**Six-axis industrial robot arm with gripper, for machine tending**

**Who needs it**
- Machine-tool builders and cell integrators, who sell their machines with loading included.
- They want one arm to bolt down and plug in. On one visit it takes out the finished part and puts in the next blank.

**Performance**
- Payload 20 kg, tool included, with its centre of mass up to 50 mm ahead of the tool face and 50 mm off centre; 600 N (3 g) in a hard stop.
- Reach 1.65 m from first axis to wrist centre, all round the base.
- 175°/s at base, shoulder and elbow, 360°/s for the forearm's roll and the wrist's bend, and 500°/s for the tool's roll.
- Returns to a point within 0.1 mm at the tool face.
- Forearm and tool each roll a full turn both ways with the customer's tool, and 160° both ways with our gripper.
- Gripper: two workpieces of up to 0.5 kg, 22 to 30 mm across, held 400 mm ahead of the tool face.

**Must fit**
- Tool face to ISO 9409-1-40-4-M6.
- Customer's pedestal: four M16 bolts at 498 × 476 mm.
- Our present control cabinet (260 V motor power, 24 V) and air at 6 bar.
- Everything above the pedestal: 350 kg at most. Base with plugs mated: within 850 × 600 mm in plan.

**Environment and safety**
- Coolant and chips, three shifts a day. IP67 without the gripper.
- ISO 10218-1. Hard limits at base, shoulder and elbow.
- Holds its pose when motor power is cut; each joint can be released from the base.

**Business**
- 1,500 a year.
- Works cost up to 15,000 dollars, without cabinet.
- We have machining, gear cutting, grinding, heat treatment, sheet metal, welding and assembly in house. Foundries, forges, extruders, moulders, platers, and makers of drives, bearings and electronics supply us.

The designer's answer:

**What the payload asks of each joint**

The links are 150 mm from the first axis forward to the shoulder, 700 mm to the elbow, 115 mm up to the forearm's line and 795 mm to the wrist centre. Reach is 150 + 700 + √(115² + 795²) = 1,653 mm. The tool face lies 85 mm further on.

Stretched out level, 20 kg acts 1.64 m from the shoulder: 322 Nm. I allow 65 kg for the upper arm at about 0.9 m and 39 kg for the lower arm at 0.35 m, which add about 710 Nm. The shoulder must hold some 1,030 Nm. A 3 g stop at the tool raises this to about 2.5 kNm, since the arm lies nearer the axis and feels less than the tool. These masses are estimates until the castings are weighed.

At the wrist, the centre of mass lies √(135² + 50²) = 144 mm from the bending axis. 600 N gives 86 Nm there, and 600 × 0.05 = 30 Nm about the tool's own axis.

**Where the motors go**

Motor 1 could stand beside the base. The base drum has a radius of 212 mm and the motor is 122 mm square, so it would reach 334 mm to one side. With 268 mm of mounting plate on the other, that makes 602 mm of the 600 allowed, before any casing round its gears. It stands on the turret instead, 120 mm behind the axis.

The elbow could be driven by a rod from the shoulder. That would take a 4.4 kg motor off the elbow and save 4.4 × 9.81 × 0.7 = 30 Nm of the shoulder's 1,030. This doesn't pay for a rod and its joints, so motor 3 sits in the elbow.

Two 1.7 kg motors in the wrist, 0.8 m further out than in the elbow, would cost the shoulder another 27 Nm, and their leads would have to cross a forearm that rolls a full turn. They go into the elbow housing with motor 4, and drive the wrist through two coaxial shafts in the forearm.

**Main joints: bought reducers**

In a plain gear stage, 0.04 mm of play at a wheel radius of 100 mm becomes 0.6 mm at 1.5 m. Axes 1 to 3 therefore have cycloidal reducers, whose own bearings also carry the joints. That lets the lower arm stand on one side of the shoulder, without a fork.

- Shoulder: 1,225 Nm rated, 3,060 peak. A 10 Nm motor through 145.6:1 gives 1,456 Nm before losses.
- Elbow: needs about 310 Nm, or 0.9 kNm in the hard stop. It has 412 and 1,030. The motor gives 3.6 × 141 = 508 Nm before losses.
- Base: held to 980 and 2,450 Nm, with a reducer rated for 1,176. A sideways 3 g stop at full stretch would take about 2.5 kNm, so until its limit is raised, the base must brake a little more gently there. Its reducer bears 3,920 Nm of tilt, against an estimated 2.9 kNm. That sideways stop also tilts reducer 2 with over 2 kNm; what it and reducer 3 bear has to be asked of their maker.

Reducer 1 is hollow, so that the harness rises through the middle in a tube with a 52 mm bore. The motor reaches its centre gear through a 96/24 spur stage, for 147:1 in all.

**Wrist: gears we cut ourselves**

Three more precision reducers would be simpler, but the cost aim speaks against them. We have gear cutting in house, so axis 4 is two spur stages (40:1). Axes 5 and 6 combine our spur gears with bought hypoid sets and a bevel pair, for 60:1 and 33.75:1. The small motors give 1.3 Nm. Ratings are 49, 58 and 20 Nm; peaks are 95, 95 and 34 Nm against the 86, 86 and 30 required.

The hardest-worked mesh that we cut is the last one of axis 4: 95 Nm / 0.068 m = 1.4 kN on a 17-tooth pinion. This pair is of nitrided 31CrMoV9, the other gears that we cut of nitrided 42CrMo4. Nitriding needs no quench after hobbing, so the flanks need no grinding. An eccentric bush sets this mesh.

**Turning all the way round, with a hard stop**

A fixed pin and stop would lose the width of both from the circle. Here the turret's pin hangs on a pivot and swings 24° aside at the buffer. Half the buffer plus half the leaning pin is 21 + 15 = 36 mm. The pin gives 84 × tan 24° = 37 mm at the buffer's top, so the turret just completes its half turn each way. Shoulder and elbow stop on rubber-capped iron lugs.

**Castings and the rest**

At 1,500 a year, large hollow links suit sand casting: cheap patterns, cored rooms for gears and cables, and milling only at the seats. Base, turret, lower arm, tube housing and forearm are of ductile iron. With 20 kg at the tool, the forearm sags about 0.03 mm; in aluminium it would be more than twice that. The bulky elbow and wrist housings are of aluminium A356, to save mass out on the arm. Castings need draft, and about 3 mm of stock on the large milled faces.

Shafts are turned and ground. Thin plates are laser-cut. The two elbow covers are moulded in PC-ABS, 3 mm thick, with steel sleeves under their screws. The robot's three feet don't match the pedestal's four bolts, so a 25.4 mm steel plate joins the two patterns.

**Gripper**

Two bought parallel grippers hang on aluminium legs, 100 mm apart. The fingers end 480 mm ahead of the tool face and close from 34 to 20 mm. At 65 N a jaw and a friction of 0.2, each holds 26 N; a 0.5 kg part at 3 g pulls 15 N.

**Cables, hoses and oil**

The robot's floor cables plug into the back of the base; the gripper's lead and air hose run from the floor to the lower arm in a bundle of their own. From the turret, a 16 mm power cable and a 12 mm signal cable run round the neck, up the outside of the lower arm through clamps, and in a loop into the elbow. They can be changed without opening a gear room. Air hoses run outside the forearm, so with our gripper the controller holds axes 4 and 6 to 180° each way. The gear rooms have plugs for filling and draining; axis 1 drains through a hose behind the rear cover.

**Assembly and service**

Base, reducer 1 and turret come first, then motor 1, slid into mesh, then the shoulder drive and lower arm. The upper arm is built on the bench. Its wrist goes on before motors 5 and 6, so that both shafts can be turned by hand until their teeth enter. The whole is craned on to the lower arm; harness, boards and the covers of base and turret follow. The elbow covers, fitted on the bench, come off once more for the motors' plugs. Pairs of notches in the links take a gauge blade to set zero on axes 2 to 6.

**Check against the brief**

- Payload: met by torque for a compact load, whose own inertia is small, with small margins at the wrist (86 of 95 Nm, 30 of 34 Nm). Narrowly missed at the base, in a sideways 3 g stop at full stretch. Its limit must rise to 2.5 × 1,176 = 2,940 Nm, in proportion to shoulder and elbow, to leave room for the estimated masses; whether reducer, spur stage and stop pin bear that has to be worked out. Three-shift life is to be tested, above all on the axis 4 pinion.
- Reach: met, 1,653 mm, with 180° each way as drawn. That leaves the pin 1 mm at the buffer, so the cast lug's tolerance has to be worked out.
- Speed: met. 4,500 rpm through 147:1, the highest ratio of axes 1 to 3, gives 184°/s against 175. For 360, 360 and 500°/s at once, motor 6 turns fastest, at 3,960 of 6,000 rpm.
- Repeatability: to be tested. Play in the last mesh of axis 4 alone gives 0.04 / 68 × 85 = 0.05 mm. There are no encoders on the output side, so the play of reducers and other meshes has to be added up too.
- Roll: met, 400° bare and 180° with the gripper. The long gripper also needs axis 5 held to about 100°, to clear the wrist.
- Gripper: sizes met. Holding force is missed with coolant on the part: below a friction of about 0.12, it slips in a hard stop. Coolant can lower the friction to 0.1, which takes 15 / (2 × 0.1) = 75 N a jaw without any margin. Both grippers must give twice that, or a part may fly out at someone. Gripping at 400 mm then puts 150 × 0.09 = 13.5 Nm on each jaw guide. Guides and wet grip are to be tested, and whether two such grippers fit 100 mm apart is to be checked.
- Interfaces: met for tool face (four M6 on 40 mm), pedestal (498 × 476 mm) and air (6 bar). The 260 and 24 V fit too, but whether the cabinet gives axes 1 and 2 their 20 A peak has to be checked.
- Mass: met, 313 of 350 kg with plate and gripper. Plan: met, 732 × 536 of 850 × 600 mm.
- IP67: to be tested. The slit cable grommets in the turret cover and the split glands at the elbow are the doubtful places. Grommets that are only snapped in won't stay tight under water. Glands like the elbow's don't fit side by side in the turret cover, so a plate in two halves is screwed on round the leads. It presses the tapered grommets into conical seats in the 4.8 mm aluminium cover, which squeezes them round their leads. Motors 1 and 2 and the base's connectors must be ordered to IP67. Coolant can crack stressed PC-ABS; if a soak test shows that, the covers need another plastic.
- Holding: met. The 16 Nm brake holds 2,330 Nm at the shoulder, against 1,030. Axis 4 has the least to spare, 1.4 × 40 = 56 Nm against 28. Six buttons on the base release the brakes. With the cabinet's 24 V alone, someone pinned while the cabinet is dead couldn't be freed, so a 24 V battery in the rear cover feeds the buttons as well. All six brakes take 2.2 A, so each of the two large ones takes less than 1.1 A, and the battery's 1.4 Ah hold it open for over an hour. The battery is tried once a year, with the cabinet off and the arm slung. A sign on the hood over the buttons warns that a released arm drops unless it is slung first.
- Hard limits: not shown at the drives' peak torque. The base's 2,450 Nm put 12 kN on the pin, and 12 × 84 / 24 = 42 kN on the iron rim of its socket; rim and lugs have to be worked out. Missed for the loaded arm at full speed, for which the stops aren't sized yet. After a crash at full speed, rubber caps and stop pin must be renewed. Conformity with ISO 10218-1 is to be tested. It asks the stops to halt the loaded arm at full speed, so pin, buffer and lugs must be sized for that energy and crash-tested. A thicker pin or buffer needs more than 24° of swing, or the base loses its half turn.
- Cost: not costed; it has to be added up against the 15,000 dollars before release. Home-cut wrist gears, sand castings and only three bought reducers serve it.

Three needs are still open, and the model below doesn't have them: the base's higher limit, grippers with 150 N a jaw, and hard stops sized for full speed. It can't be released without all of them, nor before the hard stops are proven.

design.py (build123d, millimetres) builds the pieces and their assembly, and ends with product, the parts list, where each made piece names the folder of its shop programs. Part 1 of 5:

FILE: design.py
"""Six-axis industrial robot, 20 kg at 1.65 m, with a twin pneumatic gripper."""

import math
from collections import defaultdict, namedtuple
from contextlib import contextmanager
from functools import cache

from build123d import *


# Kinds of feature. "axis" is the way a face looks, "level" its place along that axis,
# and a spot (u, v) on it is (y, z) for X, (x, z) for Y and (x, y) for Z.
Holes = namedtuple("Holes", "name axis level spots d depth kind through spot_face pitch point", defaults=[0])
Bore = namedtuple("Bore", "name axis level spot steps cored reliefs", defaults=[0, ()])  # steps: (diameter, level of its floor)
Flat = namedtuple("Flat", "name axis level u v")
Pocket = namedtuple("Pocket", "name axis level floor u v r")
Groove = namedtuple("Groove", "name axis level line")  # line: the corner circles of its inner wall
Wall = namedtuple("Wall", "name axis level floor line")  # of a cored opening
ArcSlots = namedtuple("ArcSlots", "name axis level floor spot r angles sweep width")  # each reaches sweep degrees to both sides of its angle
Round = namedtuple("Round", "start outside inside", defaults=[()])  # steps: (diameter, where it ends)
Gear = namedtuple("Gear", "module teeth start end")
Keyseat = namedtuple("Keyseat", "d at length")
Stop = namedtuple("Stop", "cap lug height")
Motor = namedtuple("Motor", "side length flange spigot spigot_h bolt screw shaft shaft_l corner end_thread")
Reducer = namedtuple("Reducer", "carrier nose flange flange_from flange_to spigot length bore case_spots case_screw carrier_spots carrier_screw")


def polar(r, angle, centre=(0, 0)):
    return centre[0] + r * math.cos(math.radians(angle)), centre[1] + r * math.sin(math.radians(angle))


def ring(r, count, first=0, centre=(0, 0)):
    return tuple(polar(r, first + k * 360 / count, centre) for k in range(count))


def three_fives(r, first, pitch, centre=(0, 0)):
    """Three close-set groups of five screws, between the cranks of a reducer."""
    return tuple(polar(r, first + 120 * g + pitch * k, centre) for g in range(3) for k in range(-2, 3))


def grid(du, dv, centre=(0, 0)):
    return tuple((centre[0] + a * du, centre[1] + b * dv) for a, b in ((-1, -1), (1, -1), (1, 1), (-1, 1)))


def spans(centre, size):
    return tuple((c - s / 2, c + s / 2) for c, s in zip(centre, size))


def both(*spots):
    return tuple((s * u, v) for u, v in spots for s in (-1, 1))


def shifted(spots, centre, angle=0):
    return tuple(polar(v, angle + 90, polar(u, angle, centre)) for u, v in spots)


def tapped(name, axis, level, spots, m, depth, through=False, spot_face=None, pitch=None):
    return Holes(name, axis, level, spots, m, depth, "tap", through, spot_face, pitch or PITCH[m])


def cleared(name, axis, level, spots, m, depth, spot_face=None):
    return Holes(name, axis, level, spots, CLEARANCE[m], depth, "drill", True, spot_face, 0)


def drilled(name, axis, level, spots, d, depth, through=True, spot_face=None):
    return Holes(name, axis, level, spots, d, depth, "drill", through, spot_face, 0)


def reamed(name, axis, level, spots, d, depth, spot_face=None):
    return Holes(name, axis, level, spots, d, depth, "ream", False, spot_face, 0)


def spot_faced(name, axis, level, spots, d, depth):
    return Holes(name, axis, level, spots, d, 0, "spot face", False, (d, depth), 0)


def stop_screw(name, axis, top, spot):
    return tapped(name, axis, top - STOP_WELL[1], (spot,), 6, 12, False, STOP_WELL)


def notch(name, axis, level, floor, u, v=0):
    """A zero mark: a gauge blade drops into the notches of both links when their axis stands at 0."""
    u, v = (span if isinstance(span, tuple) else (span - NOTCH / 2, span + NOTCH / 2) for span in (u, v))
    return Pocket(name, axis, level, floor, u, v, NOTCH / 2 - 0.1)


def pressed(d):
    """The bore of a keyed hub that is warmed to 120 C and pressed on a k5 shaft, with retaining compound."""
    return round(d + K5 - max(LIGHT_PRESS, d / 1000), 3)


def corners(points):
    """The corner circles (u, v, r) of a polygon (u, v, radius), anticlockwise; hollow corners have r < 0."""
    points = [(*p, 0)[:3] for p in points]
    if sum(a[0] * b[1] - a[1] * b[0] for a, b in zip(points, points[1:] + points[:1])) < 0:
        points.reverse()
    circles = []
    for before, (u, v, r), after in zip(points[-1:] + points, points, points[1:] + points[:1]):
        a, b = (Vector(p[0] - u, p[1] - v).normalized() for p in (before, after))
        bend = b.cross(a).Z
        centre = Vector(u, v) + (a + b) * (r / abs(bend) if r else 0)
        circles.append((centre.X, centre.Y, math.copysign(r, bend)))
    return circles


def grown(circles, by):
    return [(u, v, r + by) for u, v, r in circles]


# ---------------------------------------------------------------- standards
# Cap screws are of class 12.9, button screws 10.9. Each goes in with locking compound, or has a lock nut; those that hold PC-ABS go in dry.
PITCH = {3: 0.5, 4: 0.7, 5: 0.8, 6: 1, 8: 1.25, 10: 1.5, 12: 1.75, 16: 2}
CLEARANCE = {3: 3.4, 4: 4.5, 5: 5.5, 6: 6.6, 8: 9, 10: 11, 12: 13.5, 16: 18.5}
CAP_HEAD = {3: (5.5, 2.5), 4: (7, 3), 5: (8.5, 4), 6: (10, 5), 8: (13, 6), 10: (16, 8), 12: (18, 10), 16: (24, 14)}  # ISO 4762: head, key
BUTTON_HEAD = {3: (5.7, 1.65, 2), 4: (7.6, 2.2, 2.5), 5: (9.5, 2.75, 3), 6: (10.5, 3.3, 4)}  # ISO 7380: head, height, key
LOCK_NUT = {3: (5.5, 2.4, 4), 5: (8, 4.7, 6.2)}  # ISO 10511: across flats, thread, height
KEYS = {8: (2, 2, 1.2), 9: (3, 3, 1.8), 10: (3, 3, 1.8), 12: (4, 4, 2.5), 14: (5, 5, 3), 15: (5, 5, 3), 16: (5, 5, 3), 20: (4, 4, 2.5), 24: (8, 7, 4)}  # DIN 6885: width, height, depth in the shaft; 20 takes a small key, for the hollow shaft's wall
BEARINGS = {"626": (6, 19, 6), "6001": (12, 28, 8), "6004": (20, 42, 12), "6814": (70, 90, 10), "7014": (70, 110, 20), "30202": (15, 35, 11.75), "32904": (20, 37, 12)}
CUP_WIDTH, CUP_SLOPE = {"30202": 10, "32904": 9}, 0.23  # tapered roller bearings
CENTRE_THREAD = {3: 9, 4: 10, 5: 12.5, 8: 19}  # DIN 332 D: depth in a shaft's end
WASHER_M5 = (5.3, 10, 1)  # ISO 7089
# Behind a sliding outer ring: bore, diameter, thickness, free height, newtons as fitted
WAVE_SPRINGS = {"626": (14.5, 18.5, 0.2, 2.3, 25), "6001": (22, 27.5, 0.3, 3, 60), "6004": (35, 41.5, 0.5, 3.2, 100)}
WAVE_FITTED, WAVE_PRESS = 1.5, 0.2
LEAD_IN = 0.5
EDGE = 0.4
STOCK = 3
DRAFT = 2
TIGHT = 0.03
LIGHT_PRESS = 0.012
SLIP = 0.04
SHIM, SHIM_SOLD = 1, 1.5  # laminated; peeled to the gauged preload or backlash, which may lie either side of the nominal
SEAL_GRIP, CABLE_GRIP = 0.2, 0.3
PILOT_PLAY = 0.02  # h6 in H6, on the reducers' cases and motors 2 and 3: an input gear runs within 0.03 of its reducer's axis
CARRIER_PLAY = 0.15  # a carrier's pilot centres no gear
MOTOR_SLIDE = 0.5  # play of the pilots of motors 1, 4, 5 and 6, which are slid into mesh before their screws are tightened
NOTCH = 6
K5, N7, G6, P9 = 0.006, -0.006, 0.016, -0.02  # seats of rolling bearings on shafts, tight and sliding in housings; keyseats
DRILL_POINT, JIG_DRILL_POINT = 140, 118
CORD, GLAND_DEPTH, GLAND_WIDTH = 2, 1.5, 2.65  # O-rings and their grooves
PLUG, PLUG_PITCH = 10, 1  # DIN 908 oil plugs

# ---------------------------------------------------------------- axes
SHOULDER = (150, 445)
LOWER_ARM = 700
ELBOW_OFFSET = 115
FOREARM = 795
FLANGE = 85
POSE = {1: -44, 2: -13.5, 3: 29, 4: 0, 5: 74.5, 6: -42}
RANGE = {1: (-180, 180), 2: (-95, 155), 3: (-180, 75), 4: (-400, 400), 5: (-120, 120), 6: (-400, 400)}
SPEED = {1: 175, 2: 175, 3: 175, 4: 360, 5: 360, 6: 500}
ELBOW = (0, LOWER_ARM)
CENTRE = (0, 0)
MARK_2, MARK_3 = 70, -66  # heights of the zero marks over their axes

# ---------------------------------------------------------------- bought drives
LARGE_MOTOR = Motor(122, 268, 12, 100, 7, 50, 8, 24, 46, 8.7, 8)
MEDIUM_MOTOR = Motor(90, 156, 10, 80, 7, 35.5, 6, 16, 32, 6.4, 5)
SMALL_MOTOR = Motor(60, 150, 7, 40, 6, 22.5, 5, 9, 25, 9.5, 3)
REDUCER_1 = Reducer(180, 205, 266, 20, 32, 225, 75, 61, ring(123, 18), 8, ring(71, 9), 12)
REDUCER_2 = Reducer(150, 180, 221, 22, 42, 186, 80, 30, ring(102, 16), 10, three_fives(59, 90, 16.5), 10)
REDUCER_3 = Reducer(112, 132, 159, 16, 29, 136, 65, 34, ring(74, 16, 11.25), 6, three_fives(46, 90, 17.5), 8)
JACKING_SPOTS, JACKING_D = ring(102, 2, 8), 8  # in the flange of reducer 2
INPUT_SCREWS = {LARGE_MOTOR: 100, MEDIUM_MOTOR: 50}  # lengths of the screws that hold the input gears on the motors' shafts
REDUCER_RATIO = {1: 36.75, 2: 145.6, 3: 141}
CARRIER_1, CARRIER_2, CARRIER_3 = 160, -140, -112  # levels of the output faces
PILOT = 4
OIL_WELL = 72  # leads from each hub's oil plug to the reducer, and holds an O-ring
HYPOID_RATIO = {5: 15, 6: 7.5}

# ---------------------------------------------------------------- base
BASE_BACK, BASE_TOP, BASE_CEILING, FOOT_H = -244, 180, 138, 34
BASE_DRUM = [(0, -STOCK), (218, -STOCK), (212, 126, 20), (140, 147, 30), (112, 148, 5), (110, 167), (0, 167)]
BASE_ROOM = [(0, -STOCK), (100, -STOCK), (100, 14), (207, 14, 10), (202, 118, 14), (135, 136, 30), (26, 136), (26, 167), (0, 167)]
BASE_BOX = [(-168, -STOCK), (168, -STOCK), (163, 168, 6), (151, BASE_TOP, 6), (-151, BASE_TOP, 6), (-163, 168, 6)]
BASE_BOX_SIDE = [(-249.7, -10), (-90, -10), (-100, 112), (-178, 190), (-246, 190)]
BASE_TROUGH = [(0, 140), (174, 140, 8), (186, 195), (0, 195)]
BOX_ROOM, BOX_ROOM_HALF = [(-222, 30, 8), (-98, 30, 3), (-108, 106, 8), (-162, 160, 8), (-222, 160, 8)], 151
TROUGH_WALL = [(0, 129), (183, 129, 16), (197, 195), (0, 195)]
BASE_MOUTH = ((-138, 138), (32, 150))
REAR_FEET = [(-180, -150, 12), (-148, -232, 30), (-112, -256, 30), (-62, -256, 30), (20, -160, 12)]
FRONT_FOOT = [(150, -100, 12), (262, -38, 25), (262, 38, 25), (150, 100, 12)]
RIB_ANGLES, BUTTRESS_ANGLES, RIB_R, RIB_TOP = (15, 37.5, 60, 82.5), (103, 127.5), 196, 154
BUTTRESS_WEB = [(-134, 147, 15), (-114, 132, 10)]  # fills the gap beside the box, where sand would break off
STOP_CROWN, STOP_WELL = 2, (16, 4)  # buffer and dampers are rubber caps on cast lugs, screwed down in a well
STOP_PIN_TURN = -22
BUFFER_AT = polar(216, 180 + STOP_PIN_TURN)  # it lies across the stop pin's path, turned with the pin so that its flanks meet it squarely
BUFFER = Stop([(*spot, 9) for spot in grid(32, 21)], [(*spot, 5) for spot in grid(27, 15)], 26)
MARK_BOSS, MARK_TOP = (-180, -86), BASE_TOP + 6
MARK_HOLE = tapped("mark screw", "+Z", MARK_TOP - 3, (MARK_BOSS,), 6, 14, False, (16, 4))
TAIL_R, GAUGE_ANGLE, GAUGE_TOP = 230, 24, BASE_TOP + 5  # with axis 1 at this angle, a gauge joins the turret's pin to its seat in the base
GAUGE_AT = polar(TAIL_R, 180 + GAUGE_ANGLE)
DRAIN_HOLE = tapped("axis 1 drain", "-Z", BASE_CEILING, ((0, -50),), PLUG, CARRIER_1 - BASE_CEILING + 8, True, (17, 5), PLUG_PITCH)
DRAIN_WELL, DRAIN_DROP, DRAIN_HOSE = 18, 20, (12, 236)  # the hose ends behind the rear cover
DRAIN_LOOP, DRAIN_BEND, DRAIN_SLANT = 90, 42, 35  # it is stowed in a loop, and pulls out 280 past the base, to a can
RELIEF_Y, RELIEF_SIZE, RELIEF_T, RELIEF_SPOTS = -9, ((-21, 21), (15, 132)), 15, both((12, 22))  # the harness's strain relief
RELIEF_BORES = {"signal": (12, 44), "power 2": (9, 64), "power": (16, 84), "power 1": (9, 102), "resolver 2": (6, 114), "resolver 1": (6, 124)}
INNER_EARTH_AT = (-40, 22)
COVER_OUTLINE = [(-163, 5, 18), (163, 5, 18), (162, 165, 18), (148, 179, 18), (-148, 179, 18), (-162, 165, 18)]
COVER_GROOVE = Groove("cover seal", "-X", BASE_BACK, grown(corners(COVER_OUTLINE), -4.6))
COVER_SPOTS = grid(151, 52, (0, 92))
BOARD_PLATE_SPOTS = grid(35, 68, (70, 91))
FLOOR_SPOTS, FLOOR_D, FLOOR_LEVEL = ring(110, 6), 238, 6
FOOT_HOLES = cleared("foundation bolts", "+Z", FOOT_H - 1.5, ((-99, -216), (-99, 216), (238, 0)), 16, FOOT_H, (30, 6))
SLEEVE_D, SLEEVE_H, SLEEVE_SPOTS = 24, 6, FOOT_HOLES.spots[:2]
GUIDE_SLEEVE = Round(-SLEEVE_H, ((SLEEVE_D + TIGHT, -1), (SLEEVE_D + TIGHT, -1, SLEEVE_D - SLIP, 0), (SLEEVE_D - SLIP, SLEEVE_H - 2), (SLEEVE_D - SLIP, SLEEVE_H - 2, SLEEVE_D - 2, SLEEVE_H)), ((17, SLEEVE_H),))
FOOT_WASHER = (17, 28, 2.5)
CARRIER_1_HOLES = cleared("carrier screws", "-Z", BASE_CEILING, REDUCER_1.carrier_spots, 12, 30, (22, 5))
PLATE_T, PLATE_SIZE, PLATE_AT = 25.4, (562, 536), (31, 0)
PLATE_SPOTS = grid(249, 238, PLATE_AT)
PLATE_OPENING = 380
PLATE_CORNER, PLATE_BEVEL = 8, 1
SLEEVE_SEATS = drilled("sleeve seats", "+Z", PLATE_T, SLEEVE_SPOTS, SLEEVE_D, SLEEVE_H, False)._replace(point=JIG_DRILL_POINT)
TUBE_D, TUBE_COLLAR = 60, 70
FOOT_SEATS = FOOT_HOLES._replace(kind="spot face")
BASE_CUTS = [
    Flat("sole", "-Z", 0, (-260, 270), (-270, 270)),
    Bore("floor plate recess", "-Z", 0, CENTRE, ((FLOOR_D + 2, FLOOR_LEVEL),), 200),
    tapped("floor plate screws", "-Z", FLOOR_LEVEL, FLOOR_SPOTS, 5, 8.5, True),
    CARRIER_1_HOLES,
    DRAIN_HOLE,
    *[Bore("guide sleeve seat", "-Z", 0, spot, ((SLEEVE_D, SLEEVE_H + 1),)) for spot in SLEEVE_SPOTS],
    Flat("top", "+Z", CARRIER_1 + PILOT, (-112, 112), (-112, 112)),
    Bore("carrier pilot and tube seat", "+Z", CARRIER_1 + PILOT, CENTRE, ((REDUCER_1.carrier, CARRIER_1), (TUBE_COLLAR + 1, CARRIER_1 - 4), (TUBE_D, 133)), 52),
    spot_faced("drain seal", "+Z", CARRIER_1 - GLAND_DEPTH, DRAIN_HOLE.spots, DRAIN_WELL, 2),
    cleared("foundation bolts", "-Z", 0, FOOT_HOLES.spots, 16, FOOT_H + 1),
    tapped("extra stops", "+Z", RIB_TOP, tuple(polar(RIB_R, s * a) for a in RIB_ANGLES + BUTTRESS_ANGLES for s in (-1, 1)), 8, 12),
    tapped("earth and bracket screws", "+Z", BASE_TOP, ((-228, -130), (-180, -130), (-228, 136), (-180, 136)), 6, 13),
    stop_screw("buffer screw", "+Z", BASE_TOP + BUFFER.height, BUFFER_AT),
    MARK_HOLE,
    reamed("gauge seat", "+Z", GAUGE_TOP, (GAUGE_AT,), 8, 4),
    tapped("gauge seat's plug", "+Z", GAUGE_TOP, (GAUGE_AT,), 6, 14),
    Flat("cover face", "-X", BASE_BACK, (-170, 170), (-5, 185)),
    COVER_GROOVE,
    tapped("cover and earth screws", "-X", BASE_BACK, (*COVER_SPOTS, INNER_EARTH_AT), 6, 13),
    tapped("strain relief screws", "-X", BASE_BACK, shifted(RELIEF_SPOTS, (RELIEF_Y, 0)), 5, 12),
    tapped("board plate screws", "-X", BASE_BACK, BOARD_PLATE_SPOTS, 4, 10),
]
CABLE_TUBE = Round(134, ((TUBE_D + 3 * TIGHT, CARRIER_1 - 4), (TUBE_COLLAR, CARRIER_1), (TUBE_D, 315), (TUBE_D, 315, TUBE_D - 4, 320)), ((52, 320),))
TUBE_GROOVE = (REDUCER_1.bore - 2 * GLAND_DEPTH, CARRIER_1 + 10)

# ---------------------------------------------------------------- rear cover and what it holds
SHEET, THICK_SHEET = 1.52, 4.76
COVER_BACK, COVER_WALL, COVER_EAR = -338, 6, 12
COVER_PARTING = BASE_BACK + 5
BLANK_AT, BLANK_SIZE = (-76, 139), (130, 44)
BLANK_SPOTS = tuple((u, v) for u in (-47, 0, 47) for v in (-15, 15))
GUARD_AT, GUARD_SIZE, GUARD_SPOTS = (76, 146), (120, 32), both((55, 0))
GUARD_LIP = 26  # a hood without cheeks
SIGN_SIZE, SIGN_T = (110, 18), 0.5  # on top of the hood
SIGNAL_AT, SIGNAL_SIZE, SIGNAL_SPOTS = (102, 84), (72, 76), grid(28, 30)
MEMBRANE, MEMBRANE_T, MEMBRANE_RECESS = (102, 25), 1, 0.8
SEALING_WASHER = (6.4, 11, 1)
SIGNAL_HOLE = 20
POWER_AT, POWER_SPOTS = (-16, 86), grid(51.5, 16)  # size 16B bulkhead housing, 103 x 32
BUTTON_PITCH, BUTTON_HOLE, BUTTON_D, BUTTON_H = 17, 11, 7, 1.2  # each key lies sunk in a hole of its own, so that a finger works only one
BUTTON_SPOTS = tuple((BUTTON_PITCH * (k - 2.5), 0) for k in range(6))
BRAKE_BOARD, BRAKE_BOARD_SPOTS, BRAKE_BOARD_DROP, BRAKE_SPACER, SPACER_H = (100, 44), grid(45, 9), 7, 6, 8
BOARD_PLATE_AT, BOARD_PLATE_SIZE = (70, 91), (108, 148)
MEASURE_BOARD, MEASURE_BOARD_AT, MEASURE_BOARD_SPOTS, BOARD_T = (100, 80), (0, 20), grid(45, 35), 1.6
RESOLVER_PLUGS, THERMISTOR_PLUG = tuple((x, y) for y in (33, 22) for x in (-26, -1, 24)), (15, -32)
BATTERY_AT, BATTERY_SPOTS = (0, -42), both((36, 0))
RELEASE_BATTERY_AT, RELEASE_BATTERY_SPOTS = (-100, 66), both((42, 0))  # stands upright inside the rear cover
COVER_HOLES = cleared("cover screws", "-X", BASE_BACK - COVER_EAR, COVER_SPOTS, 6, COVER_EAR, (13, 4))
REAR_COVER_CUTS = [
    Flat("rim", "+X", BASE_BACK, (-170, 170), (-5, 190)),
    cleared("cover screws", "+X", BASE_BACK, COVER_SPOTS, 6, COVER_EAR + 2),
    Flat("connector face", "-X", COVER_BACK, (-165, 165), (0, 185)),
    COVER_HOLES._replace(kind="spot face"),
    Pocket("power connector window", "-X", COVER_BACK, COVER_BACK + 10, *spans(POWER_AT, (82, 36)), 5),
    Pocket("user connector window", "-X", COVER_BACK, COVER_BACK + 10, *spans(BLANK_AT, (84, 18)), 5),
    Bore("signal connector window", "-X", COVER_BACK, SIGNAL_AT, ((44, COVER_BACK + 10),)),
    Pocket("membrane recess", "-X", COVER_BACK, COVER_BACK + MEMBRANE_RECESS, *spans(GUARD_AT, [size + 1 for size in MEMBRANE]), 5),
    drilled("brake button holes", "-X", COVER_BACK, shifted(BUTTON_SPOTS, GUARD_AT), BUTTON_HOLE, 9),
    tapped("plate screws", "-X", COVER_BACK, shifted(BLANK_SPOTS, BLANK_AT) + shifted(GUARD_SPOTS, GUARD_AT) + shifted(SIGNAL_SPOTS, SIGNAL_AT) + shifted(POWER_SPOTS, POWER_AT), 4, 8, True),
    tapped("board spacers", "-X", COVER_BACK, shifted(BRAKE_BOARD_SPOTS, GUARD_AT), 3, 8, True),
    tapped("release battery screws", "+X", COVER_BACK + 8, shifted(RELEASE_BATTERY_SPOTS, RELEASE_BATTERY_AT, 90), 3, 4.5),
]

# ---------------------------------------------------------------- turret
WHEEL_1_TEETH, PINION_1_TEETH = Gear(2, 96, 277, 293), Gear(2, 24, 275, 295)
MOTOR_1_AT = (-WHEEL_1_TEETH.module * (WHEEL_1_TEETH.teeth + PINION_1_TEETH.teeth) / 2, 0)
MOTOR_1_FACE, MOTOR_2_FACE, TURRET_SIDE, TURRET_CEILING = 328, 46, -95, 298
TURRET_SOLE, CASE_2_SEAT = CARRIER_1 + REDUCER_1.flange_to, CARRIER_2 + REDUCER_2.flange_to
TURRET_NECK = [(0, 180), (137, 189, 3), (140, 230, 5), (128, 236, 5), (128, 254, 5), (145, 260, 5), (142, 282, 20), (112, 309, 20), (0, 314)]
TURRET_GEAR_ROOM = [(0, 180), (109, 180), (109, 240), (104, 250), (104, TURRET_CEILING, 5), (28, TURRET_CEILING), (28, 330), (0, 330)]
TURRET_BARREL = [(0, -119), (126, -119, 5), (131, 0), (129, 36, 14), (0, 36)]
MOTOR_CORE = LARGE_MOTOR.spigot / 2 - 4  # radius of the cored holes under both motors
TURRET_OIL_ROOM = [(0, -125), (90, -125), (90, -62), (116, -54, 10), (116, 20, 14), (MOTOR_CORE, 23), (MOTOR_CORE, 55), (0, 55)]
PINION_1_ROOM = [(0, 271), (51, 271, 6), (51, 310), (MOTOR_CORE, 316), (MOTOR_CORE, 345), (0, 345)]
TURRET_COLUMN = [(-33, 300, 16), (112, 296, 18), (250, 372, 26), (*SHOULDER, 124), (-25, 438, 24)]
MOTOR_PAD = [(-185, 261, 14), (-57.5, 261, 14), (-57.5, 333, 9), (-185, 333, 9)]
PAD_BRIDGE = ((-80, -30), (270, 326))
TURRET_STEP = [(-47, 380, 12), (-46, 470, 12), (40, 480, 12), (40, 380, 12)]
EYE_RIB = [(-10, 440, 8), (-3, 568, 30), (140, 572, 8), (140, 440, 8)]
EYE = [(31, 534, 16), (24, 512, 9)]
TAIL_LUG = [(-246, 255, 7), (-214, 255, 7), (-208, 266, 7), (-170, 268, 7), (-170, 316, 7), (-215, 294, 30), (-246, 291, 9)]
SIDE_PANEL = [(-33, 326, 8), (14, 326, 8), (-14, 388, 8), (12, 408, 8), (14, 482, 6), (-29, 432, 10)]
STOP_LUGS = ([(-8, 390, 6), (42, 407, 6), (68, 380, 6), (15, 353, 6)], [(118, 330, 6), (171, 330, 6), (180, 282, 6), (118, 280, 6)])
LUG_GUSSET, GUSSET_TOP = [(14, 366, 6), (29, 336, 5)], -107
STOP_LUG_TOP, PIN_LUG_SIDE, TURRET_RIM = -129, -110, -116
NECK_LUG, TIE_BOSSES = ((-152, -120), (195, 216)), (((-121, 265), -92), ((-70, 265), -134))
CENTRE_BEARING, TUBE_SEAL_SEAT = 297, 316
STOP_PIN_D, STOP_SOCKET, STOP_MOUTH, STOP_PIVOT, STOP_TIP = 28, (28.4, 52), 268, 292, 188  # pin and tip are one piece
STOP_PIN_AT, STOP_SWING = (205, 0), 24  # its pivot points at axis 1, so that it swings along its path
PIN_LUG = [(120, STOP_MOUTH - STOCK - 2, 12), (222, STOP_MOUTH - STOCK - 2, 12), (226, 360, 12), (120, 360, 12)]
CABLE_ROOM = [(-33, 321, 8), (62, 321, 8), (22, 400, 40), (18, 478, 6), (-33, 434, 10)]
TURRET_COVER = [(-46, 316, 6), (84, 316, 6), (36, 402, 40), (32, 504, 6), (-46, 440, 10)]
TURRET_COVER_SPOTS = ((-40, 330), (-40, 428), (25, 484), (68, 328))
TURRET_GROMMETS = ((-16, 345), (22, 345), (-12, 385), (-10, 424))
GROMMET_HOLE, LEAD_SPREAD, MOTOR_LEADS = 30, 4.5, ((9, -1), (6, 1))  # power and resolver lead, and the side of each
# Two squeeze plates meet round the leads, and press the grommets' cones into the turret cover
GROMMET_CONE, SQUEEZE_OPENING = 3, 20
LOWER_SQUEEZE = [(-36, 320, 20), (46, 320, 8), (46, 345), (-16, 345), (-5, 452), (-20, 452, 4), (-31, 440, 10)]
UPPER_SQUEEZE = [(-15.5, 345.5), (46, 345.5), (46, 364, 8), (17, 392, 10), (17, 452, 6), (-4.5, 452)]
LOWER_SQUEEZE_SPOTS = ((3, 326), (41, 330), (-28, 365), (-26, 404.5), (-12, 446.5))
UPPER_SQUEEZE_SPOTS = ((3, 365), (38, 361), (11, 404), (9, 440))
SYNC_WINDOW = ((56, 80), (214, 244))  # a blind recess
BRACKET_SPOTS = ((-38, -15), (-38, 15))
TURRET_CLAMP = ((22, 266), -38, -146)  # middle, turn, level
TAIL_PIN_AT, TAIL_FACE = (-TAIL_R, 0), 257
TAIL_HOLES = cleared("knock-out and clamping holes", "-Z", TAIL_FACE - 2, (TAIL_PIN_AT, (-200, 0)), 6, 52)
STOP_PIVOT_HOLE = drilled("stop pin pivot", "+X", STOP_PIN_AT[0] + 28, ((0, STOP_PIVOT),), 12.5, 15, True, (20, 13))  # in a crash the pin bends before this screw shears
TURRET_PLUGS = tapped("oil plugs", "+Y", MOTOR_2_FACE, (polar(80, 90, SHOULDER), polar(80, -90, SHOULDER)), PLUG, 26, True, None, PLUG_PITCH)
TURRET_FILLER = tapped("axis 1 filling plug", "+Y", 63, ((MOTOR_1_AT[0], 300),), PLUG, 14, True, (18, 6), PLUG_PITCH)
TURRET_CUTS = [
    Flat("motor 2 face", "+Y", MOTOR_2_FACE, (-56, 290), (336, 580)),
    Pocket("cover face", "+Y", MOTOR_2_FACE + STOCK, MOTOR_2_FACE, (-56, 250), (315, 340), 8.5),
    Bore("motor 2 lead-in", "+Y", MOTOR_2_FACE, SHOULDER, ((LARGE_MOTOR.spigot + MOTOR_SLIDE, MOTOR_2_FACE - 1.5),), 2 * MOTOR_CORE),
    tapped("motor 2 screws", "+Y", MOTOR_2_FACE, grid(LARGE_MOTOR.bolt, LARGE_MOTOR.bolt, SHOULDER), 8, 15),
    tapped("cover screws", "+Y", MOTOR_2_FACE, TURRET_COVER_SPOTS, 4, 10),
    TURRET_PLUGS,
    TURRET_FILLER,
    notch("axis 2 mark", "-Y", TURRET_RIM, TURRET_RIM + 3, (SHOULDER[0] + 84, SHOULDER[0] + 112), SHOULDER[1] + MARK_2),
    Bore("reducer 2 rim and seat", "-Y", STOP_LUG_TOP, SHOULDER, ((256, TURRET_RIM), (REDUCER_2.flange + 5, CASE_2_SEAT), (REDUCER_2.spigot, -58)), 180),
    Bore("motor 2 pilot", "-Y", 23, SHOULDER, ((LARGE_MOTOR.spigot, MOTOR_2_FACE),), 2 * MOTOR_CORE),
    tapped("reducer 2 screws", "-Y", CASE_2_SEAT, shifted(REDUCER_2.case_spots, SHOULDER), 10, 19),
    tapped("clamp bracket screws", "-Y", TURRET_CLAMP[2], shifted(BRACKET_SPOTS, *TURRET_CLAMP[:2]), 6, 12, False, (26, 4)),
    Flat("sole", "-Z", TURRET_SOLE, (-142, 142), (-142, 142)),
    Bore("reducer 1 seat", "-Z", TURRET_SOLE, CENTRE, ((REDUCER_1.spigot, 238),), 218),
    Bore("centre gear bearing and tube seal", "-Z", TURRET_CEILING, CENTRE, ((90 + N7, CENTRE_BEARING + 10), (82, TUBE_SEAL_SEAT - 8), (75, TUBE_SEAL_SEAT), (64, 322)), 56),
    tapped("reducer 1 screws", "-Z", TURRET_SOLE, REDUCER_1.case_spots, 8, 16),
    reamed("calibration pin", "-Z", TAIL_FACE, (TAIL_PIN_AT,), 10, 14, (18, 4)),
    TAIL_HOLES,
    Flat("motor 1 face", "+Z", MOTOR_1_FACE, (-220, -57), (-100, 100)),
    Bore("motor 1 pilot", "+Z", MOTOR_1_FACE, MOTOR_1_AT, ((LARGE_MOTOR.spigot + MOTOR_SLIDE, MOTOR_1_FACE - 9),), 2 * MOTOR_CORE),
    tapped("motor 1 screws", "+Z", MOTOR_1_FACE, grid(LARGE_MOTOR.bolt, LARGE_MOTOR.bolt, MOTOR_1_AT), 8, 16),
]
STOP_SOCKET_CUTS = [
    Bore("stop pin mouth", "-Z", STOP_MOUTH - 4, STOP_PIN_AT, ((56, STOP_MOUTH),)),
    Pocket("stop pin socket", "-Z", STOP_MOUTH, STOP_PIVOT + 22, *spans(STOP_PIN_AT, STOP_SOCKET), 13),
    STOP_PIVOT_HOLE,
    tapped("stop pin pivot thread", "+X", STOP_PIN_AT[0] - STOP_SOCKET[0] / 2, STOP_PIVOT_HOLE.spots, 12, 21),
]
WHEEL_1_SEAT, WHEEL_1_PILOT = WHEEL_1_TEETH.start, 74
WHEEL_1 = Round(WHEEL_1_SEAT, ((196, WHEEL_1_TEETH.end),), ((WHEEL_1_PILOT, 286), (160, WHEEL_1_TEETH.end)))
WHEEL_1_HOLES = cleared("hub screws", "+Z", 286, ring(44, 6), 6, 9)
PINION_1 = Round(PINION_1_TEETH.start, ((52, PINION_1_TEETH.end), (40, 320)), ((pressed(LARGE_MOTOR.shaft), 320),))
STOP_PIN = Round(STOP_TIP, ((STOP_PIN_D - 4, STOP_TIP, STOP_PIN_D, STOP_TIP + 2), (STOP_PIN_D, STOP_PIVOT + 16)))
STOP_RING_AT, STOP_RING_CORD = 250, 3
STOP_PIN_CUTS = [drilled("pivot hole", "+X", STOP_PIN_D / 2, ((0, STOP_PIVOT),), 12.2, STOP_PIN_D)]
TAIL_PIN = Round(239, ((16, TAIL_FACE), (10 + TIGHT, TAIL_FACE + 12)))

# ---------------------------------------------------------------- lower arm
ARM_OUTLINE = [(*CENTRE, 99), (*ELBOW, 74)]
ARM_PARTING, ARM_SLANT = -148, 2.3
ARM_RIM = [(-100, -110), (-160, -110), (-195, 5, 150), (-160, 690, 150), (-126, 785), (-100, 785)]
ARM_CROWN = [(28, 88, 44, -186, -213), (680, 66, 34, -153, -176)]  # z, half widths at foot and top, their levels
SHOULDER_FLOOR = -157.5  # the core's back stays level under the screws in the shoulder window, with stock for their spot faces
ARM_ROOM = [(40, 84, 40, SHOULDER_FLOOR, -180, -203), (75, 83.5, 39.5, SHOULDER_FLOOR, -178.5, -201), (110, 83, 39, -147, -177, -199), (590, 66, 31, -128, -153, -172), (668, 62, 30, -129, -149, -167)]
ARM_RECESSES = [(CENTRE, 84, 30, -157), (ELBOW, 60, 680, -129)]  # hub, radius, where the crown begins, floor
ARM_TONGUES = [([(0, 2, 48), (0, 48, 52)], -150, -212), ([(0, 700, 37), (0, 660, 40)], -122, -175)]
ARM_WINDOWS = [[(-32, 50, 12), (32, 50, 12), (0, 57, 16)], [(0, 305, 20), (0, 385, 20)], [(-22, 662, 15), (0, 662, 19), (22, 662, 15), (0, 663, 19)]]
ARM_BOSSES, ARM_BOSS_TOP = both((56, 404)), -201
UPPER_BOSS, UPPER_BOSS_TOP = (27, 530), -195
ARM_CLAMPS = [((5, 151), 8, -210), ((17, 566), -33, -192)]  # middle, turn, level
BOX_AT, BOX_SIZE, BOX_BACK, BOX_DEPTH, LID_H, BOX_WALL = (-6, 245), (198, 116), -244, 34, 10, 2.5
BOX_SPACER, BOX_WASHER_T = 25, 1.6
BOX_SEAT = BOX_BACK + BOX_SPACER
BOX_SPOTS, LID_SPOTS = grid(56, 30, (6, 0)), grid(91, 50)
BOX_POST = 12  # how far the corner posts stand into the box
VALVE_SPOTS, VALVE_H, TAPPING_DEPTH = both((36, 0)), 8, 8
BOX_PORTS = ((6, 1, 20), (35, -1, 20), (-30, -1, 6))  # hoses, supply and exhaust: across, top or bottom wall, diameter
HOSE_D, HOSE_PITCH, TOOL_SUPPLY = 6, 7, ((8, 1), (5, -1))
SADDLE, SADDLE_FLOOR = (16, 10, 6), 3.5
DAMPER = Stop([(-26, -17, 6), (26, -17, 6), (32, 17, 6), (-32, 17, 6)], [(-16, -14, 5), (16, -14, 5), (21, 14, 5), (-21, 14, 5)], 17)
DAMPER_3_TURN = 24
DAMPERS = [((0, 148), 180, -132), (polar(108, -90 - DAMPER_3_TURN, ELBOW), DAMPER_3_TURN, -114)]  # middle, turn, level
CARRIER_2_HOLES = cleared("shoulder screws", "-Y", -156, REDUCER_2.carrier_spots, 10, 24, (18, 4))
CARRIER_3_HOLES = cleared("elbow screws", "-Y", -128, shifted(REDUCER_3.carrier_spots, ELBOW, 180), 8, 17, (15, 4))
ARM_PLUGS = [tapped("shoulder oil plug", "-Y", -180, ((0, -22),), PLUG, 41, True, (19, 34), PLUG_PITCH), tapped("elbow oil plug", "-Y", -146, ((0, 717),), PLUG, 35, True, (19, 31), PLUG_PITCH)]
TIE_HOLES = cleared("cable tie and clamping holes", "+Y", -123, grid(9, 40, (0, 345)), 6, 24)
STRAP_HOLES = drilled("harness strap holes", "-Y", -189, both((20, 468)), 8, 12)
LOWER_ARM_CUTS = [
    Flat("shoulder hub", "+Y", CARRIER_2 + PILOT, (-110, 110), (-110, 92)),
    Bore("shoulder pilot", "+Y", CARRIER_2 + PILOT, CENTRE, ((REDUCER_2.carrier, CARRIER_2), (OIL_WELL, CARRIER_2 - GLAND_DEPTH))),
    Flat("elbow hub", "+Y", CARRIER_3 + PILOT, (-80, 80), (630, 780)),
    Bore("elbow pilot", "+Y", CARRIER_3 + PILOT, ELBOW, ((REDUCER_3.carrier, CARRIER_3), (OIL_WELL, CARRIER_3 - GLAND_DEPTH))),
    notch("axis 2 mark", "+Y", CARRIER_2 + PILOT, CARRIER_2, (78, 102), MARK_2),
    notch("axis 3 mark", "+Y", CARRIER_3 - 2, CARRIER_3 - 6, (56, 82), LOWER_ARM + MARK_3),
    *[stop_screw("damper screw", "+Y", level + DAMPER.height, at) for at, _, level in DAMPERS],
    CARRIER_2_HOLES,
    CARRIER_3_HOLES,
    *ARM_PLUGS,
    STRAP_HOLES,
    tapped("equipment bosses", "-Y", ARM_BOSS_TOP, ARM_BOSSES, 8, 12),
    tapped("upper boss", "-Y", UPPER_BOSS_TOP, (UPPER_BOSS,), 8, 10),
    tapped("box screws", "-Y", BOX_SEAT, shifted(BOX_SPOTS, BOX_AT), 6, 12, False, (26, 4)),
    *[tapped("clamp bracket screws", "-Y", level, shifted(BRACKET_SPOTS, at, turn), 6, 11.5, False, (26, 4)) for at, turn, level in ARM_CLAMPS],
]
BRACKET_T, BRACKET_RISE, BRACKET_BEND, BRACKET_R = 2.28, 11, 60, 2.5
BRACKET_FOOT, BRACKET_KNEE, BRACKET_END, BRACKET_W = -47, -29, 22, 44
CLAMP_SIZE, CLAMP_H, CLAMP_SPOTS = (38, 30), 34, both((12, 0))
POWER_D, SIGNAL_D, CLAMP_BORES = 16, 12, (10, 25.5)

# ---------------------------------------------------------------- elbow housing; levels along the forearm count from axis 3
HOUSING_SIDE, HOUSING_FAR, HOUSING_BACK, HOUSING_FRONT = -85, 100, -112, 125
MOTOR_WALL, GEAR_FLOOR, MOTOR_3_FACE = 76, 90, -26
CASE_3_SEAT = CARRIER_3 + REDUCER_3.flange_to
TUBE_AXIS = (0, ELBOW_OFFSET)
HOUSING_PARTING = -54
HOUSING_OUTLINE = [(8, -14, 103), (114.5, -62, 16), (114.5, 188, 16), (-101.5, 183, 16), (-97.5, 38, 20)]
HOUSING_ROOM = [(7, -14, 91), (65, -76, 12), (65, 180, 12), (-88, 176, 12), (-86, 40, 14)]
REDUCER_3_CUP = [(0, -90), (84, -90), (84, -56, 6), (72, -40, 6), (70, MOTOR_3_FACE + STOCK, 4), (0, MOTOR_3_FACE + STOCK)]
REDUCER_3_ROOM = [(0, -95), (65, -95), (65, -44), (36, -44), (36, -15), (0, -15)]
BACK_MOUTH, SIDE_MOUTH = ((-66, 80), (48, 185)), [(0, 0, 69), (-10, 120, 56)]
CABLE_CHANNEL = ((-45, 70), (-66, -29))
OVERRUN, ELBOW_LUG_TOP = 2, -111  # the damper meets its lugs so many degrees beyond the range
ELBOW_LUGS = [[(*spot, 5) for spot in shifted(((86, s * 25), (119, s * 31), (108, s * 54), (77, s * 47)), CENTRE, end + s * OVERRUN - 90 - DAMPER_3_TURN)] for end, s in zip(RANGE[3], (-1, 1))]
HOUSING_BOSSES = ((-69, 176), (-67, 94), (94, 179))
HOUSING_LUG, LUG_AT = [(-64, -111, 17), (-30, -66, 38)], (-64, -111)
HOUSING_WEB, WEB_RIB, SCOOP_RIB = [(-68, -80, 8), (-68, -137, 8), (18, -146, 10), (44, -96, 8)], [(-10, -106, 5), (-15, -138, 5)], ((-93, -80), (-18, -4))
HOUSING_SCOOPS = ([(86, 133, 7), (85, 100, 12), (108, 76, 7), (117, 84, 6), (117, 128, 6)], [(-135, 32, 6), (-84, 40, 6), (-90, 0, 30), (-80, -45, 6), (-135, -45, 6)])
BACK_COVER = [(-81, 194, 16), (-81, 46, 20), (-62, 23, 20), (50, 23, 100), (96, 27, 20), (96, 194, 16), (44, 202, 100), (-30, 202, 100)]
BACK_RIDGE = [(-107, 194, 10.5), (-102, 194, 10.5)]  # takes the back cover's top screws
BACK_DOME = [(-68, 188, 40), (-68, 36, 44), (83, 36, 40), (83, 188, 40)]
BACK_COVER_SPOTS = ((-75, 60), (-75, 115), (-75, 176), (-22, 195.5), (36, 195.5), (89, 176), (89, 115), (88, 44), (36, 29.5), (-22, 29.5))
SIDE_COVER, SIDE_DOME = [(0, 0, 89), (-10, 120, 76)], [(0, 0, 74), (-10, 120, 61)]
SIDE_COVER_SPOTS = (*(polar(81, a) for a in (0, 180, 240, 300)), *(polar(68, a, (-10, 120)) for a in (30, 90, 150)), (68, 74), (-79.5, 62))
LIMITER_D, LIMITER_HEAD = 6, (9, 0.8)  # steel sleeves in both covers take the screws' force
BACK_RISE, SIDE_RISE, SHELL = (29, 24), (42, 10), 3  # height and slope of the domes
DOME_FOOT = 2  # radius on both sides of the bend from dome to rim; the inner one ends short of the O-ring's track
MOTOR_PINION_TEETH, LAY_WHEEL_TEETH, LAY_PINION_TEETH = Gear(1, 20, 91, 103), Gear(1, 100, 92, 102), Gear(1, 17, 125, 143)
LONG_PINION_TEETH, WHEEL_4_TEETH = Gear(1, 20, 107, 119), Gear(1, 136, 126, 142)
WHEEL_5_TEETH, WHEEL_6_TEETH = Gear(1, 80, 108, 118), Gear(1, 45, 92, 102)


def centres(a, b):
    return a.module * (a.teeth + b.teeth) / 2


LAY_AT = polar(centres(WHEEL_4_TEETH, LAY_PINION_TEETH), -90)
# One eccentric bush holds both bearings of the lay shaft. On the open tube housing a hook spanner turns it to the gauged backlash, and two bolts clamp its flange
ECCENTRIC, BUSH_D, BUSH_FLANGE, BUSH_SWEEP = 0.2, 34, (62, 6), 30
BUSH_BOLT_R, BUSH_BOLT_ANGLES, LAY_BEARINGS, LAY_END = 24.5, (-30, -150), (114, 146), 154
BUSH_AT = polar(ECCENTRIC, 180, LAY_AT)
MOTOR_AT = {4: polar(centres(LAY_WHEEL_TEETH, MOTOR_PINION_TEETH), 53, LAY_AT), 5: polar(centres(WHEEL_5_TEETH, LONG_PINION_TEETH), 45), 6: polar(centres(WHEEL_6_TEETH, MOTOR_PINION_TEETH), 180)}
MOTOR_SEATS = dict(zip(MOTOR_AT, shifted(MOTOR_AT.values(), TUBE_AXIS)))
WRIST_MOTOR_SPOTS = tuple(spot for at in MOTOR_SEATS.values() for spot in grid(SMALL_MOTOR.bolt, SMALL_MOTOR.bolt, at))
GEAR_CHAMBER = [(46, 46, 20), (-46, 46, 20), (-46, -24, 18), (*LAY_AT, 55), (46, -50, 20)]
NOSE_SPOTS, NOSE_DOWELS = both((70, 71), (74, -50), (48, -123)), ((-75, 42), (75, -25))
DOWEL_SEAT, NOSE_DOWEL_L, WRIST_DOWEL_L = 12, 28, 40  # the dowels lead tube housing and wrist in before a tooth or a bearing meets
GLAND, GLAND_SPOTS = 32, ((-22, -48), (22, -48))  # the motors' plugs pass these holes

# Reducer 3 is filled and drained from outside, through two cast bars that cross the motor room; the plug in the arm's hub shows its level
OIL_BAR_D, OIL_BAR_Y, OIL_POCKETS = 22, -37, spot_faced("axis 3 oil pockets", "-Y", -33, (polar(57, 172), polar(57, -115)), 14, 12)
REDUCER_3_PLUGS = [tapped(f"axis 3 {use} plug", "-X", level, ((OIL_BAR_Y, z),), PLUG, 10, False, (17, 9), PLUG_PITCH) for use, level, (_, z) in zip(("filling", "draining"), (-104, -82), OIL_POCKETS.spots)]
REDUCER_3_WAYS = [drilled("axis 3 oil way", "-X", plug.level + plug.depth, plug.spots, 8, round(x - plug.level - plug.depth)) for plug, (x, _) in zip(REDUCER_3_PLUGS, OIL_POCKETS.spots)]
HOUSING_PLUG = tapped("oil plugs", "+Y", HOUSING_FAR, ((107, ELBOW_OFFSET + 40), (107, ELBOW_OFFSET - 66)), PLUG, 41, True, None, PLUG_PITCH)
LUG_HOLE = tapped("calibration screw", "-Y", HOUSING_SIDE - 0.5, (LUG_AT,), 8, 15, False, (20, 4))
MOTOR_THREADS = [tapped("motor 3 screws", "+Y", MOTOR_3_FACE, grid(MEDIUM_MOTOR.bolt, MEDIUM_MOTOR.bolt), 6, 11.6), tapped("wrist motor screws", "-X", MOTOR_WALL, WRIST_MOTOR_SPOTS, 5, 8.3)]  # blind, to keep the oil in
SIDE_GROOVE = Groove("side cover seal", "+Y", HOUSING_FAR, grown(SIDE_MOUTH, 4))
BACK_GROOVE = Groove("back cover seal", "-X", HOUSING_BACK, corners([(-68.5, 37.5, 20), (82.5, 37.5, 20), (82.5, 187.5, 10), (-68.5, 187.5, 10)]))
HOUSING_CUTS = [
    SIDE_GROOVE,
    BACK_GROOVE,
    Flat("side cover face", "+Y", HOUSING_FAR, (-125, 135), (-125, 210)),
    tapped("side cover screws", "+Y", HOUSING_FAR, SIDE_COVER_SPOTS, 4, 9),
    Pocket("motor 3 seat", "+Y", MOTOR_3_FACE + STOCK, MOTOR_3_FACE, (-53, 53), (-53, 53), 26),
    HOUSING_PLUG,
    notch("axis 3 mark", "-Y", HOUSING_SIDE, HOUSING_SIDE + 3, (64, 88), MARK_3),
    Bore("reducer 3 seat", "-Y", HOUSING_SIDE - 3, CENTRE, ((REDUCER_3.flange + 2, CASE_3_SEAT), (REDUCER_3.spigot, -45)), 130),
    Bore("motor 3 pilot", "-Y", -44, CENTRE, ((MEDIUM_MOTOR.spigot, MOTOR_3_FACE + 1),), 72),
    tapped("reducer 3 screws", "-Y", CASE_3_SEAT, REDUCER_3.case_spots, 6, 14),
    tapped("equipment bosses", "-Y", HOUSING_SIDE - 6, HOUSING_BOSSES, 8, 8),
    LUG_HOLE,
    OIL_POCKETS,
    Flat("back cover face", "-X", HOUSING_BACK, (-95, 110), (-40, 210)),
    tapped("back cover screws", "-X", HOUSING_BACK, BACK_COVER_SPOTS, 4, 8.5),
    *REDUCER_3_PLUGS,
    *REDUCER_3_WAYS,
    *[spot_faced(f"motor {n} seat", "-X", MOTOR_WALL, grid(8.5, 8.5, at), 50, STOCK + 1) for n, at in MOTOR_SEATS.items()],
    Flat("nose face", "+X", HOUSING_FRONT, (-95, 110), (-95, 210)),
    Pocket("gear floor", "+X", GEAR_FLOOR + 1, GEAR_FLOOR, (-16, 16), (22, 130), 10),
    *[Bore(f"motor {n} pilot", "+X", GEAR_FLOOR, at, ((SMALL_MOTOR.spigot + MOTOR_SLIDE, MOTOR_WALL - 1),)) for n, at in MOTOR_SEATS.items()],
    Bore("inner shaft bearing", "+X", GEAR_FLOOR, TUBE_AXIS, ((19 + G6, GEAR_FLOOR - 6), (16, GEAR_FLOOR - 7))),
    spot_faced("room for the lay wheel's screw", "+X", GEAR_FLOOR - 4, shifted([LAY_AT], TUBE_AXIS), 20, 5),
    tapped("nose screws", "+X", HOUSING_FRONT, shifted(NOSE_SPOTS, TUBE_AXIS), 8, 19),
    reamed("nose dowels", "+X", HOUSING_FRONT, shifted(NOSE_DOWELS, TUBE_AXIS), 6, DOWEL_SEAT),
    tapped("cable glands", "+X", HOUSING_FRONT, GLAND_SPOTS, GLAND, 13, True, None, 1.5),
]

# ---------------------------------------------------------------- tubular shaft unit
# Its flange is bedded on the elbow housing in liquid sealant
NOSE_FLANGE, NOSE_END, TUBE_START, TUBE_END = 149, 300, 301, 622
NOSE_OUTLINE = [(-84, 85, 14), (-84, -62, 30), (-58, -139, 20), (58, -139, 20), (84, -62, 30), (84, 85, 14)]
NOSE_BARREL = [(0, 140), (80, 140), (77, NOSE_END + STOCK), (0, NOSE_END + STOCK)]
NOSE_ROOM = [(0, 115), (68, 115), (68, 142), (51, 142), (49, 184), (66, 194, 8), (65, 244, 8), (50, 254), (51.5, 286), (66, 293), (66, 310), (0, 310)]
TUBE_BEARINGS, TUBE_SEAL = (156, 262), 288
NOSE_HOLES = cleared("flange screws", "+X", NOSE_FLANGE - 1, NOSE_SPOTS, 8, 24, (15, 3))
BUSH_BOLTS = tapped("bush bolts", "-X", HOUSING_FRONT, tuple(polar(BUSH_BOLT_R, a, BUSH_AT) for a in BUSH_BOLT_ANGLES), 5, 11)
TUBE_SEAT = BEARINGS["7014"][1] + N7
NOSE_CUTS = [
    Flat("flange face", "-X", HOUSING_FRONT, (-95, 95), (-150, 95)),
    Bore("wheel room and rear bearing", "-X", HOUSING_FRONT, CENTRE, ((143, 145), (TUBE_SEAT, TUBE_BEARINGS[0] + 20)), 98),
    Bore("lay shaft bush and spring seat", "-X", HOUSING_FRONT, BUSH_AT, ((BUSH_D, LAY_END + 0.5), (28, LAY_END + WAVE_FITTED))),
    BUSH_BOLTS,
    cleared("flange screws", "-X", HOUSING_FRONT, NOSE_SPOTS, 8, 25),
    reamed("dowels", "-X", HOUSING_FRONT, NOSE_DOWELS, 6.02, NOSE_DOWEL_L - DOWEL_SEAT + 1),
    Flat("nose face", "+X", NOSE_END, (-85, 85), (-85, 85)),
    Bore("seal and front bearing", "+X", NOSE_END, CENTRE, ((140, TUBE_SEAL), (124, 283), (TUBE_SEAT, TUBE_BEARINGS[1])), 98),
    NOSE_HOLES._replace(kind="spot face"),
    notch("axis 4 mark", "+X", NOSE_END, NOSE_END - 4, (73, 86)),
]
SPINDLE_START = 152
SHAFT_SEALS = (SPINDLE_START + 24, TUBE_END - 24)
FLOATING_BEARING = TUBE_END - 13  # the outer shaft is located by its rear bearing; the front one slides in the tube, against a wave spring
SPINDLE = Round(SPINDLE_START, ((70 + K5, 178), (70 + K5, 178, 69, 181), (69, 257), (69, 257, 70 + K5, 260), (70 + K5, 282), (80, 285), (120, TUBE_START), (60 - SLIP, TUBE_START + PILOT)), ((42 + N7, SPINDLE_START + 12), (38, SHAFT_SEALS[0]), (36, TUBE_START + PILOT)))
SPINDLE_HOLES = cleared("forearm screws", "-X", 293.5, ring(49, 8, 22.5), 8, 8, (14, 8.5))
WHEEL_4_HOLES = cleared("spindle screws", "-X", WHEEL_4_TEETH.start, ring(28, 8), 6, 26)
WHEEL_4 = Round(WHEEL_4_TEETH.start, ((138, WHEEL_4_TEETH.end), (80, TUBE_BEARINGS[0] - SHIM)), ((36, SPINDLE_START), (70 + SLIP, TUBE_BEARINGS[0] - SHIM)))
MOTOR_PINION = Round(83, ((17, 91), (22, 103)), ((pressed(SMALL_MOTOR.shaft), 103),))
LONG_PINION = Round(83, ((17, 107), (22, 119)), ((pressed(SMALL_MOTOR.shaft), 119),))
LAY_SHAFT = Round(92.5, ((10 - PILOT_PLAY, LAY_BEARINGS[0] + 0.5), (12 + K5, LAY_BEARINGS[0] + 8), (14, LAY_PINION_TEETH.start), (19, LAY_PINION_TEETH.end), (14, LAY_BEARINGS[1]), (12 + K5, LAY_END)))
LAY_THREAD = tapped("centre thread", "-Z", LAY_SHAFT.start, (CENTRE,), 4, CENTRE_THREAD[4])
# The lay wheel slides on its keyed shaft; an end screw clamps its hub against the bearing's inner ring
LAY_WHEEL = Round(92, ((102, 102), (20, 109), (16, LAY_BEARINGS[0])), ((10, LAY_BEARINGS[0]),))
LAY_WASHER = (4.3, 16, 1.5)
BUSH_BACK, BUSH_CENTRE, BUSH_BLANK = HOUSING_FRONT - BUSH_FLANGE[1], (-ECCENTRIC, 0), BUSH_D + 0.5  # the bush is drawn about its bore
ECCENTRIC_BUSH = Round(111, ((BUSH_BLANK, BUSH_BACK), (BUSH_FLANGE[0], HOUSING_FRONT), (BUSH_BLANK, LAY_END - 1), (BUSH_BLANK, LAY_END - 1, BUSH_BLANK - 2, LAY_END)), ((24, LAY_BEARINGS[0]), (28 + G6, LAY_END)))
BUSH_RELIEF = (33, HOUSING_FRONT, 2)  # for the grinding wheel: diameter, level, width
BUSH_CUTS = [
    ArcSlots("bolt slots", "-Z", BUSH_BACK, HOUSING_FRONT + 0.4, BUSH_CENTRE, BUSH_BOLT_R, BUSH_BOLT_ANGLES, BUSH_SWEEP, CLEARANCE[5]),
    Pocket("spanner notch", "-Z", BUSH_BACK, HOUSING_FRONT + 0.4, (-3, 3), (-38, -26), 2.9),
    Pocket("wheel window", "+Y", BUSH_BLANK / 2, 0, (-26, 26), (HOUSING_FRONT + 0.3, LAY_PINION_TEETH.end + 0.5), 5),
]
WHEEL_5 = Round(108, ((82, 118), (26, SPINDLE_START)), ((pressed(20), SPINDLE_START),))
WHEEL_6 = Round(92, ((47, 102), (22, 106)), ((pressed(8), 106),))
WRIST_GEAR_TEETH, WRIST_GEAR_AT = Gear(1, 40, 0, 10), {5: 626, 6: 640}
WRIST_GEAR, INNER_GEAR = (Round(0, ((42, 10),), ((pressed(d), 10),)) for d in (12, 8))
TUBE_GEAR = Round(-5, ((26, 0), (42, 10)), ((pressed(20), 10),))
PULLER_HOLES = tapped("puller holes", "-Z", 0, ring(13, 2, 90), 4, 10, True)
# Gears and bearings stop on shoulders, and cones lead the seals on
OUTER_SHAFT = Round(108, ((20 + K5, 164), (22.5, 164, 25, 167.5), (25, 605.5), (25, 605.5, 22.5, FLOATING_BEARING), (20 + K5, 637)), ((12, 634), (14, 637)))
INNER_SHAFT = Round(84, ((5, 84, 6 + K5, 85), (6 + K5, GEAR_FLOOR), (8 + K5, 106), (10, 638), (10, 638, 9.2, 640), (8 + K5, 654), (6 + K5, 659), (6 + K5, 659, 5, 660)))
LAY_KEY = Keyseat(10, 101.5, 14)
OUTER_KEYS = (Keyseat(20, 118.5, 10), Keyseat(20, WRIST_GEAR_AT[5] + 1.5, 10))
INNER_KEYS = (Keyseat(8, 99, 8), Keyseat(8, WRIST_GEAR_AT[6] + 5, 8))
TUBE_PROFILE = [(0, TUBE_START - 8), (77.3, TUBE_START - 8), (76, 312, 6), (55, 334, 30), (50, 560), (0, 562)]
TUBE_ROOM = [(0, 290), (26, 290), (26, 322), (48, 338, 12), (43.5, 560), (43, 601, 6), (27, 602, 3), (25, 593, 2), (15, 593), (15, 632), (0, 632)]
TUBE_FLARE = [(528, 44, 44, 38), (560, 52, 54, 36), (590, 62, 66, 26), (606, 65, 68, 24), (TUBE_END + 6, 65, 68, 24)]  # x, half width, half height, corner
TUBE_SCOOP, SCOOP_FLOOR, TUBE_FLANGE = ((535, 607), (-31, 31)), 51, 610
WRIST_SPOTS, WRIST_DOWELS = tuple((y, z) for z in (-58, 58) for y in (-21, 0, 21)), both((53, 36))
PINION_AT = {5: polar(centres(WRIST_GEAR_TEETH, WRIST_GEAR_TEETH), -30), 6: polar(centres(WRIST_GEAR_TEETH, WRIST_GEAR_TEETH), 210)}
WRIST_GEAR_ROOM = [(*PINION_AT[6], 23.5), (*PINION_AT[5], 23.5), (28, 34, 13), (-28, 34, 13)]
WRIST_GROOVE = Groove("wrist seal", "+X", TUBE_END, grown(WRIST_GEAR_ROOM, 1))
SPINDLE_SEALS = (68, 110)  # O-rings inside and outside the spindle's screws
TUBE_SADDLES = [tapped("hose saddle", "+Z", level, ((x, 0),), 4, 7, True, (19, 4)) for x, level in ((352, 53.5), (426, 52))]
FOREARM_CUTS = [
    WRIST_GROOVE,
    *[Groove(f"spindle seal {d}", "-X", TUBE_START, [(*CENTRE, d / 2)]) for d in SPINDLE_SEALS],
    Flat("spindle face", "-X", TUBE_START, (-85, 85), (-85, 85)),
    Bore("spindle pilot", "-X", TUBE_START, CENTRE, ((60, TUBE_START + PILOT + 1),), 52),
    tapped("spindle screws", "-X", TUBE_START, SPINDLE_HOLES.spots, 8, 14.5),
    Flat("wrist face", "+X", TUBE_END, (-75, 75), (-75, 75)),
    Bore("shaft bearing", "+X", TUBE_END, CENTRE, ((42 + G6, FLOATING_BEARING - WAVE_FITTED), (38, SHAFT_SEALS[1]), (32, 592)), 30),
    notch("axis 4 mark", "-X", TUBE_START, TUBE_START + 4, (73, 86)),
    *TUBE_SADDLES,
    cleared("wrist screws", "+X", TUBE_END, WRIST_SPOTS, 8, 16),
    reamed("dowels", "+X", TUBE_END, WRIST_DOWELS, 6, DOWEL_SEAT),
    *[Pocket("screw seats", axis, s * 69, s * (SCOOP_FLOOR + 0.2), (TUBE_FLANGE - 18, TUBE_FLANGE), (-35, 35), 7) for axis, s in (("+Z", 1), ("-Z", -1))],
]
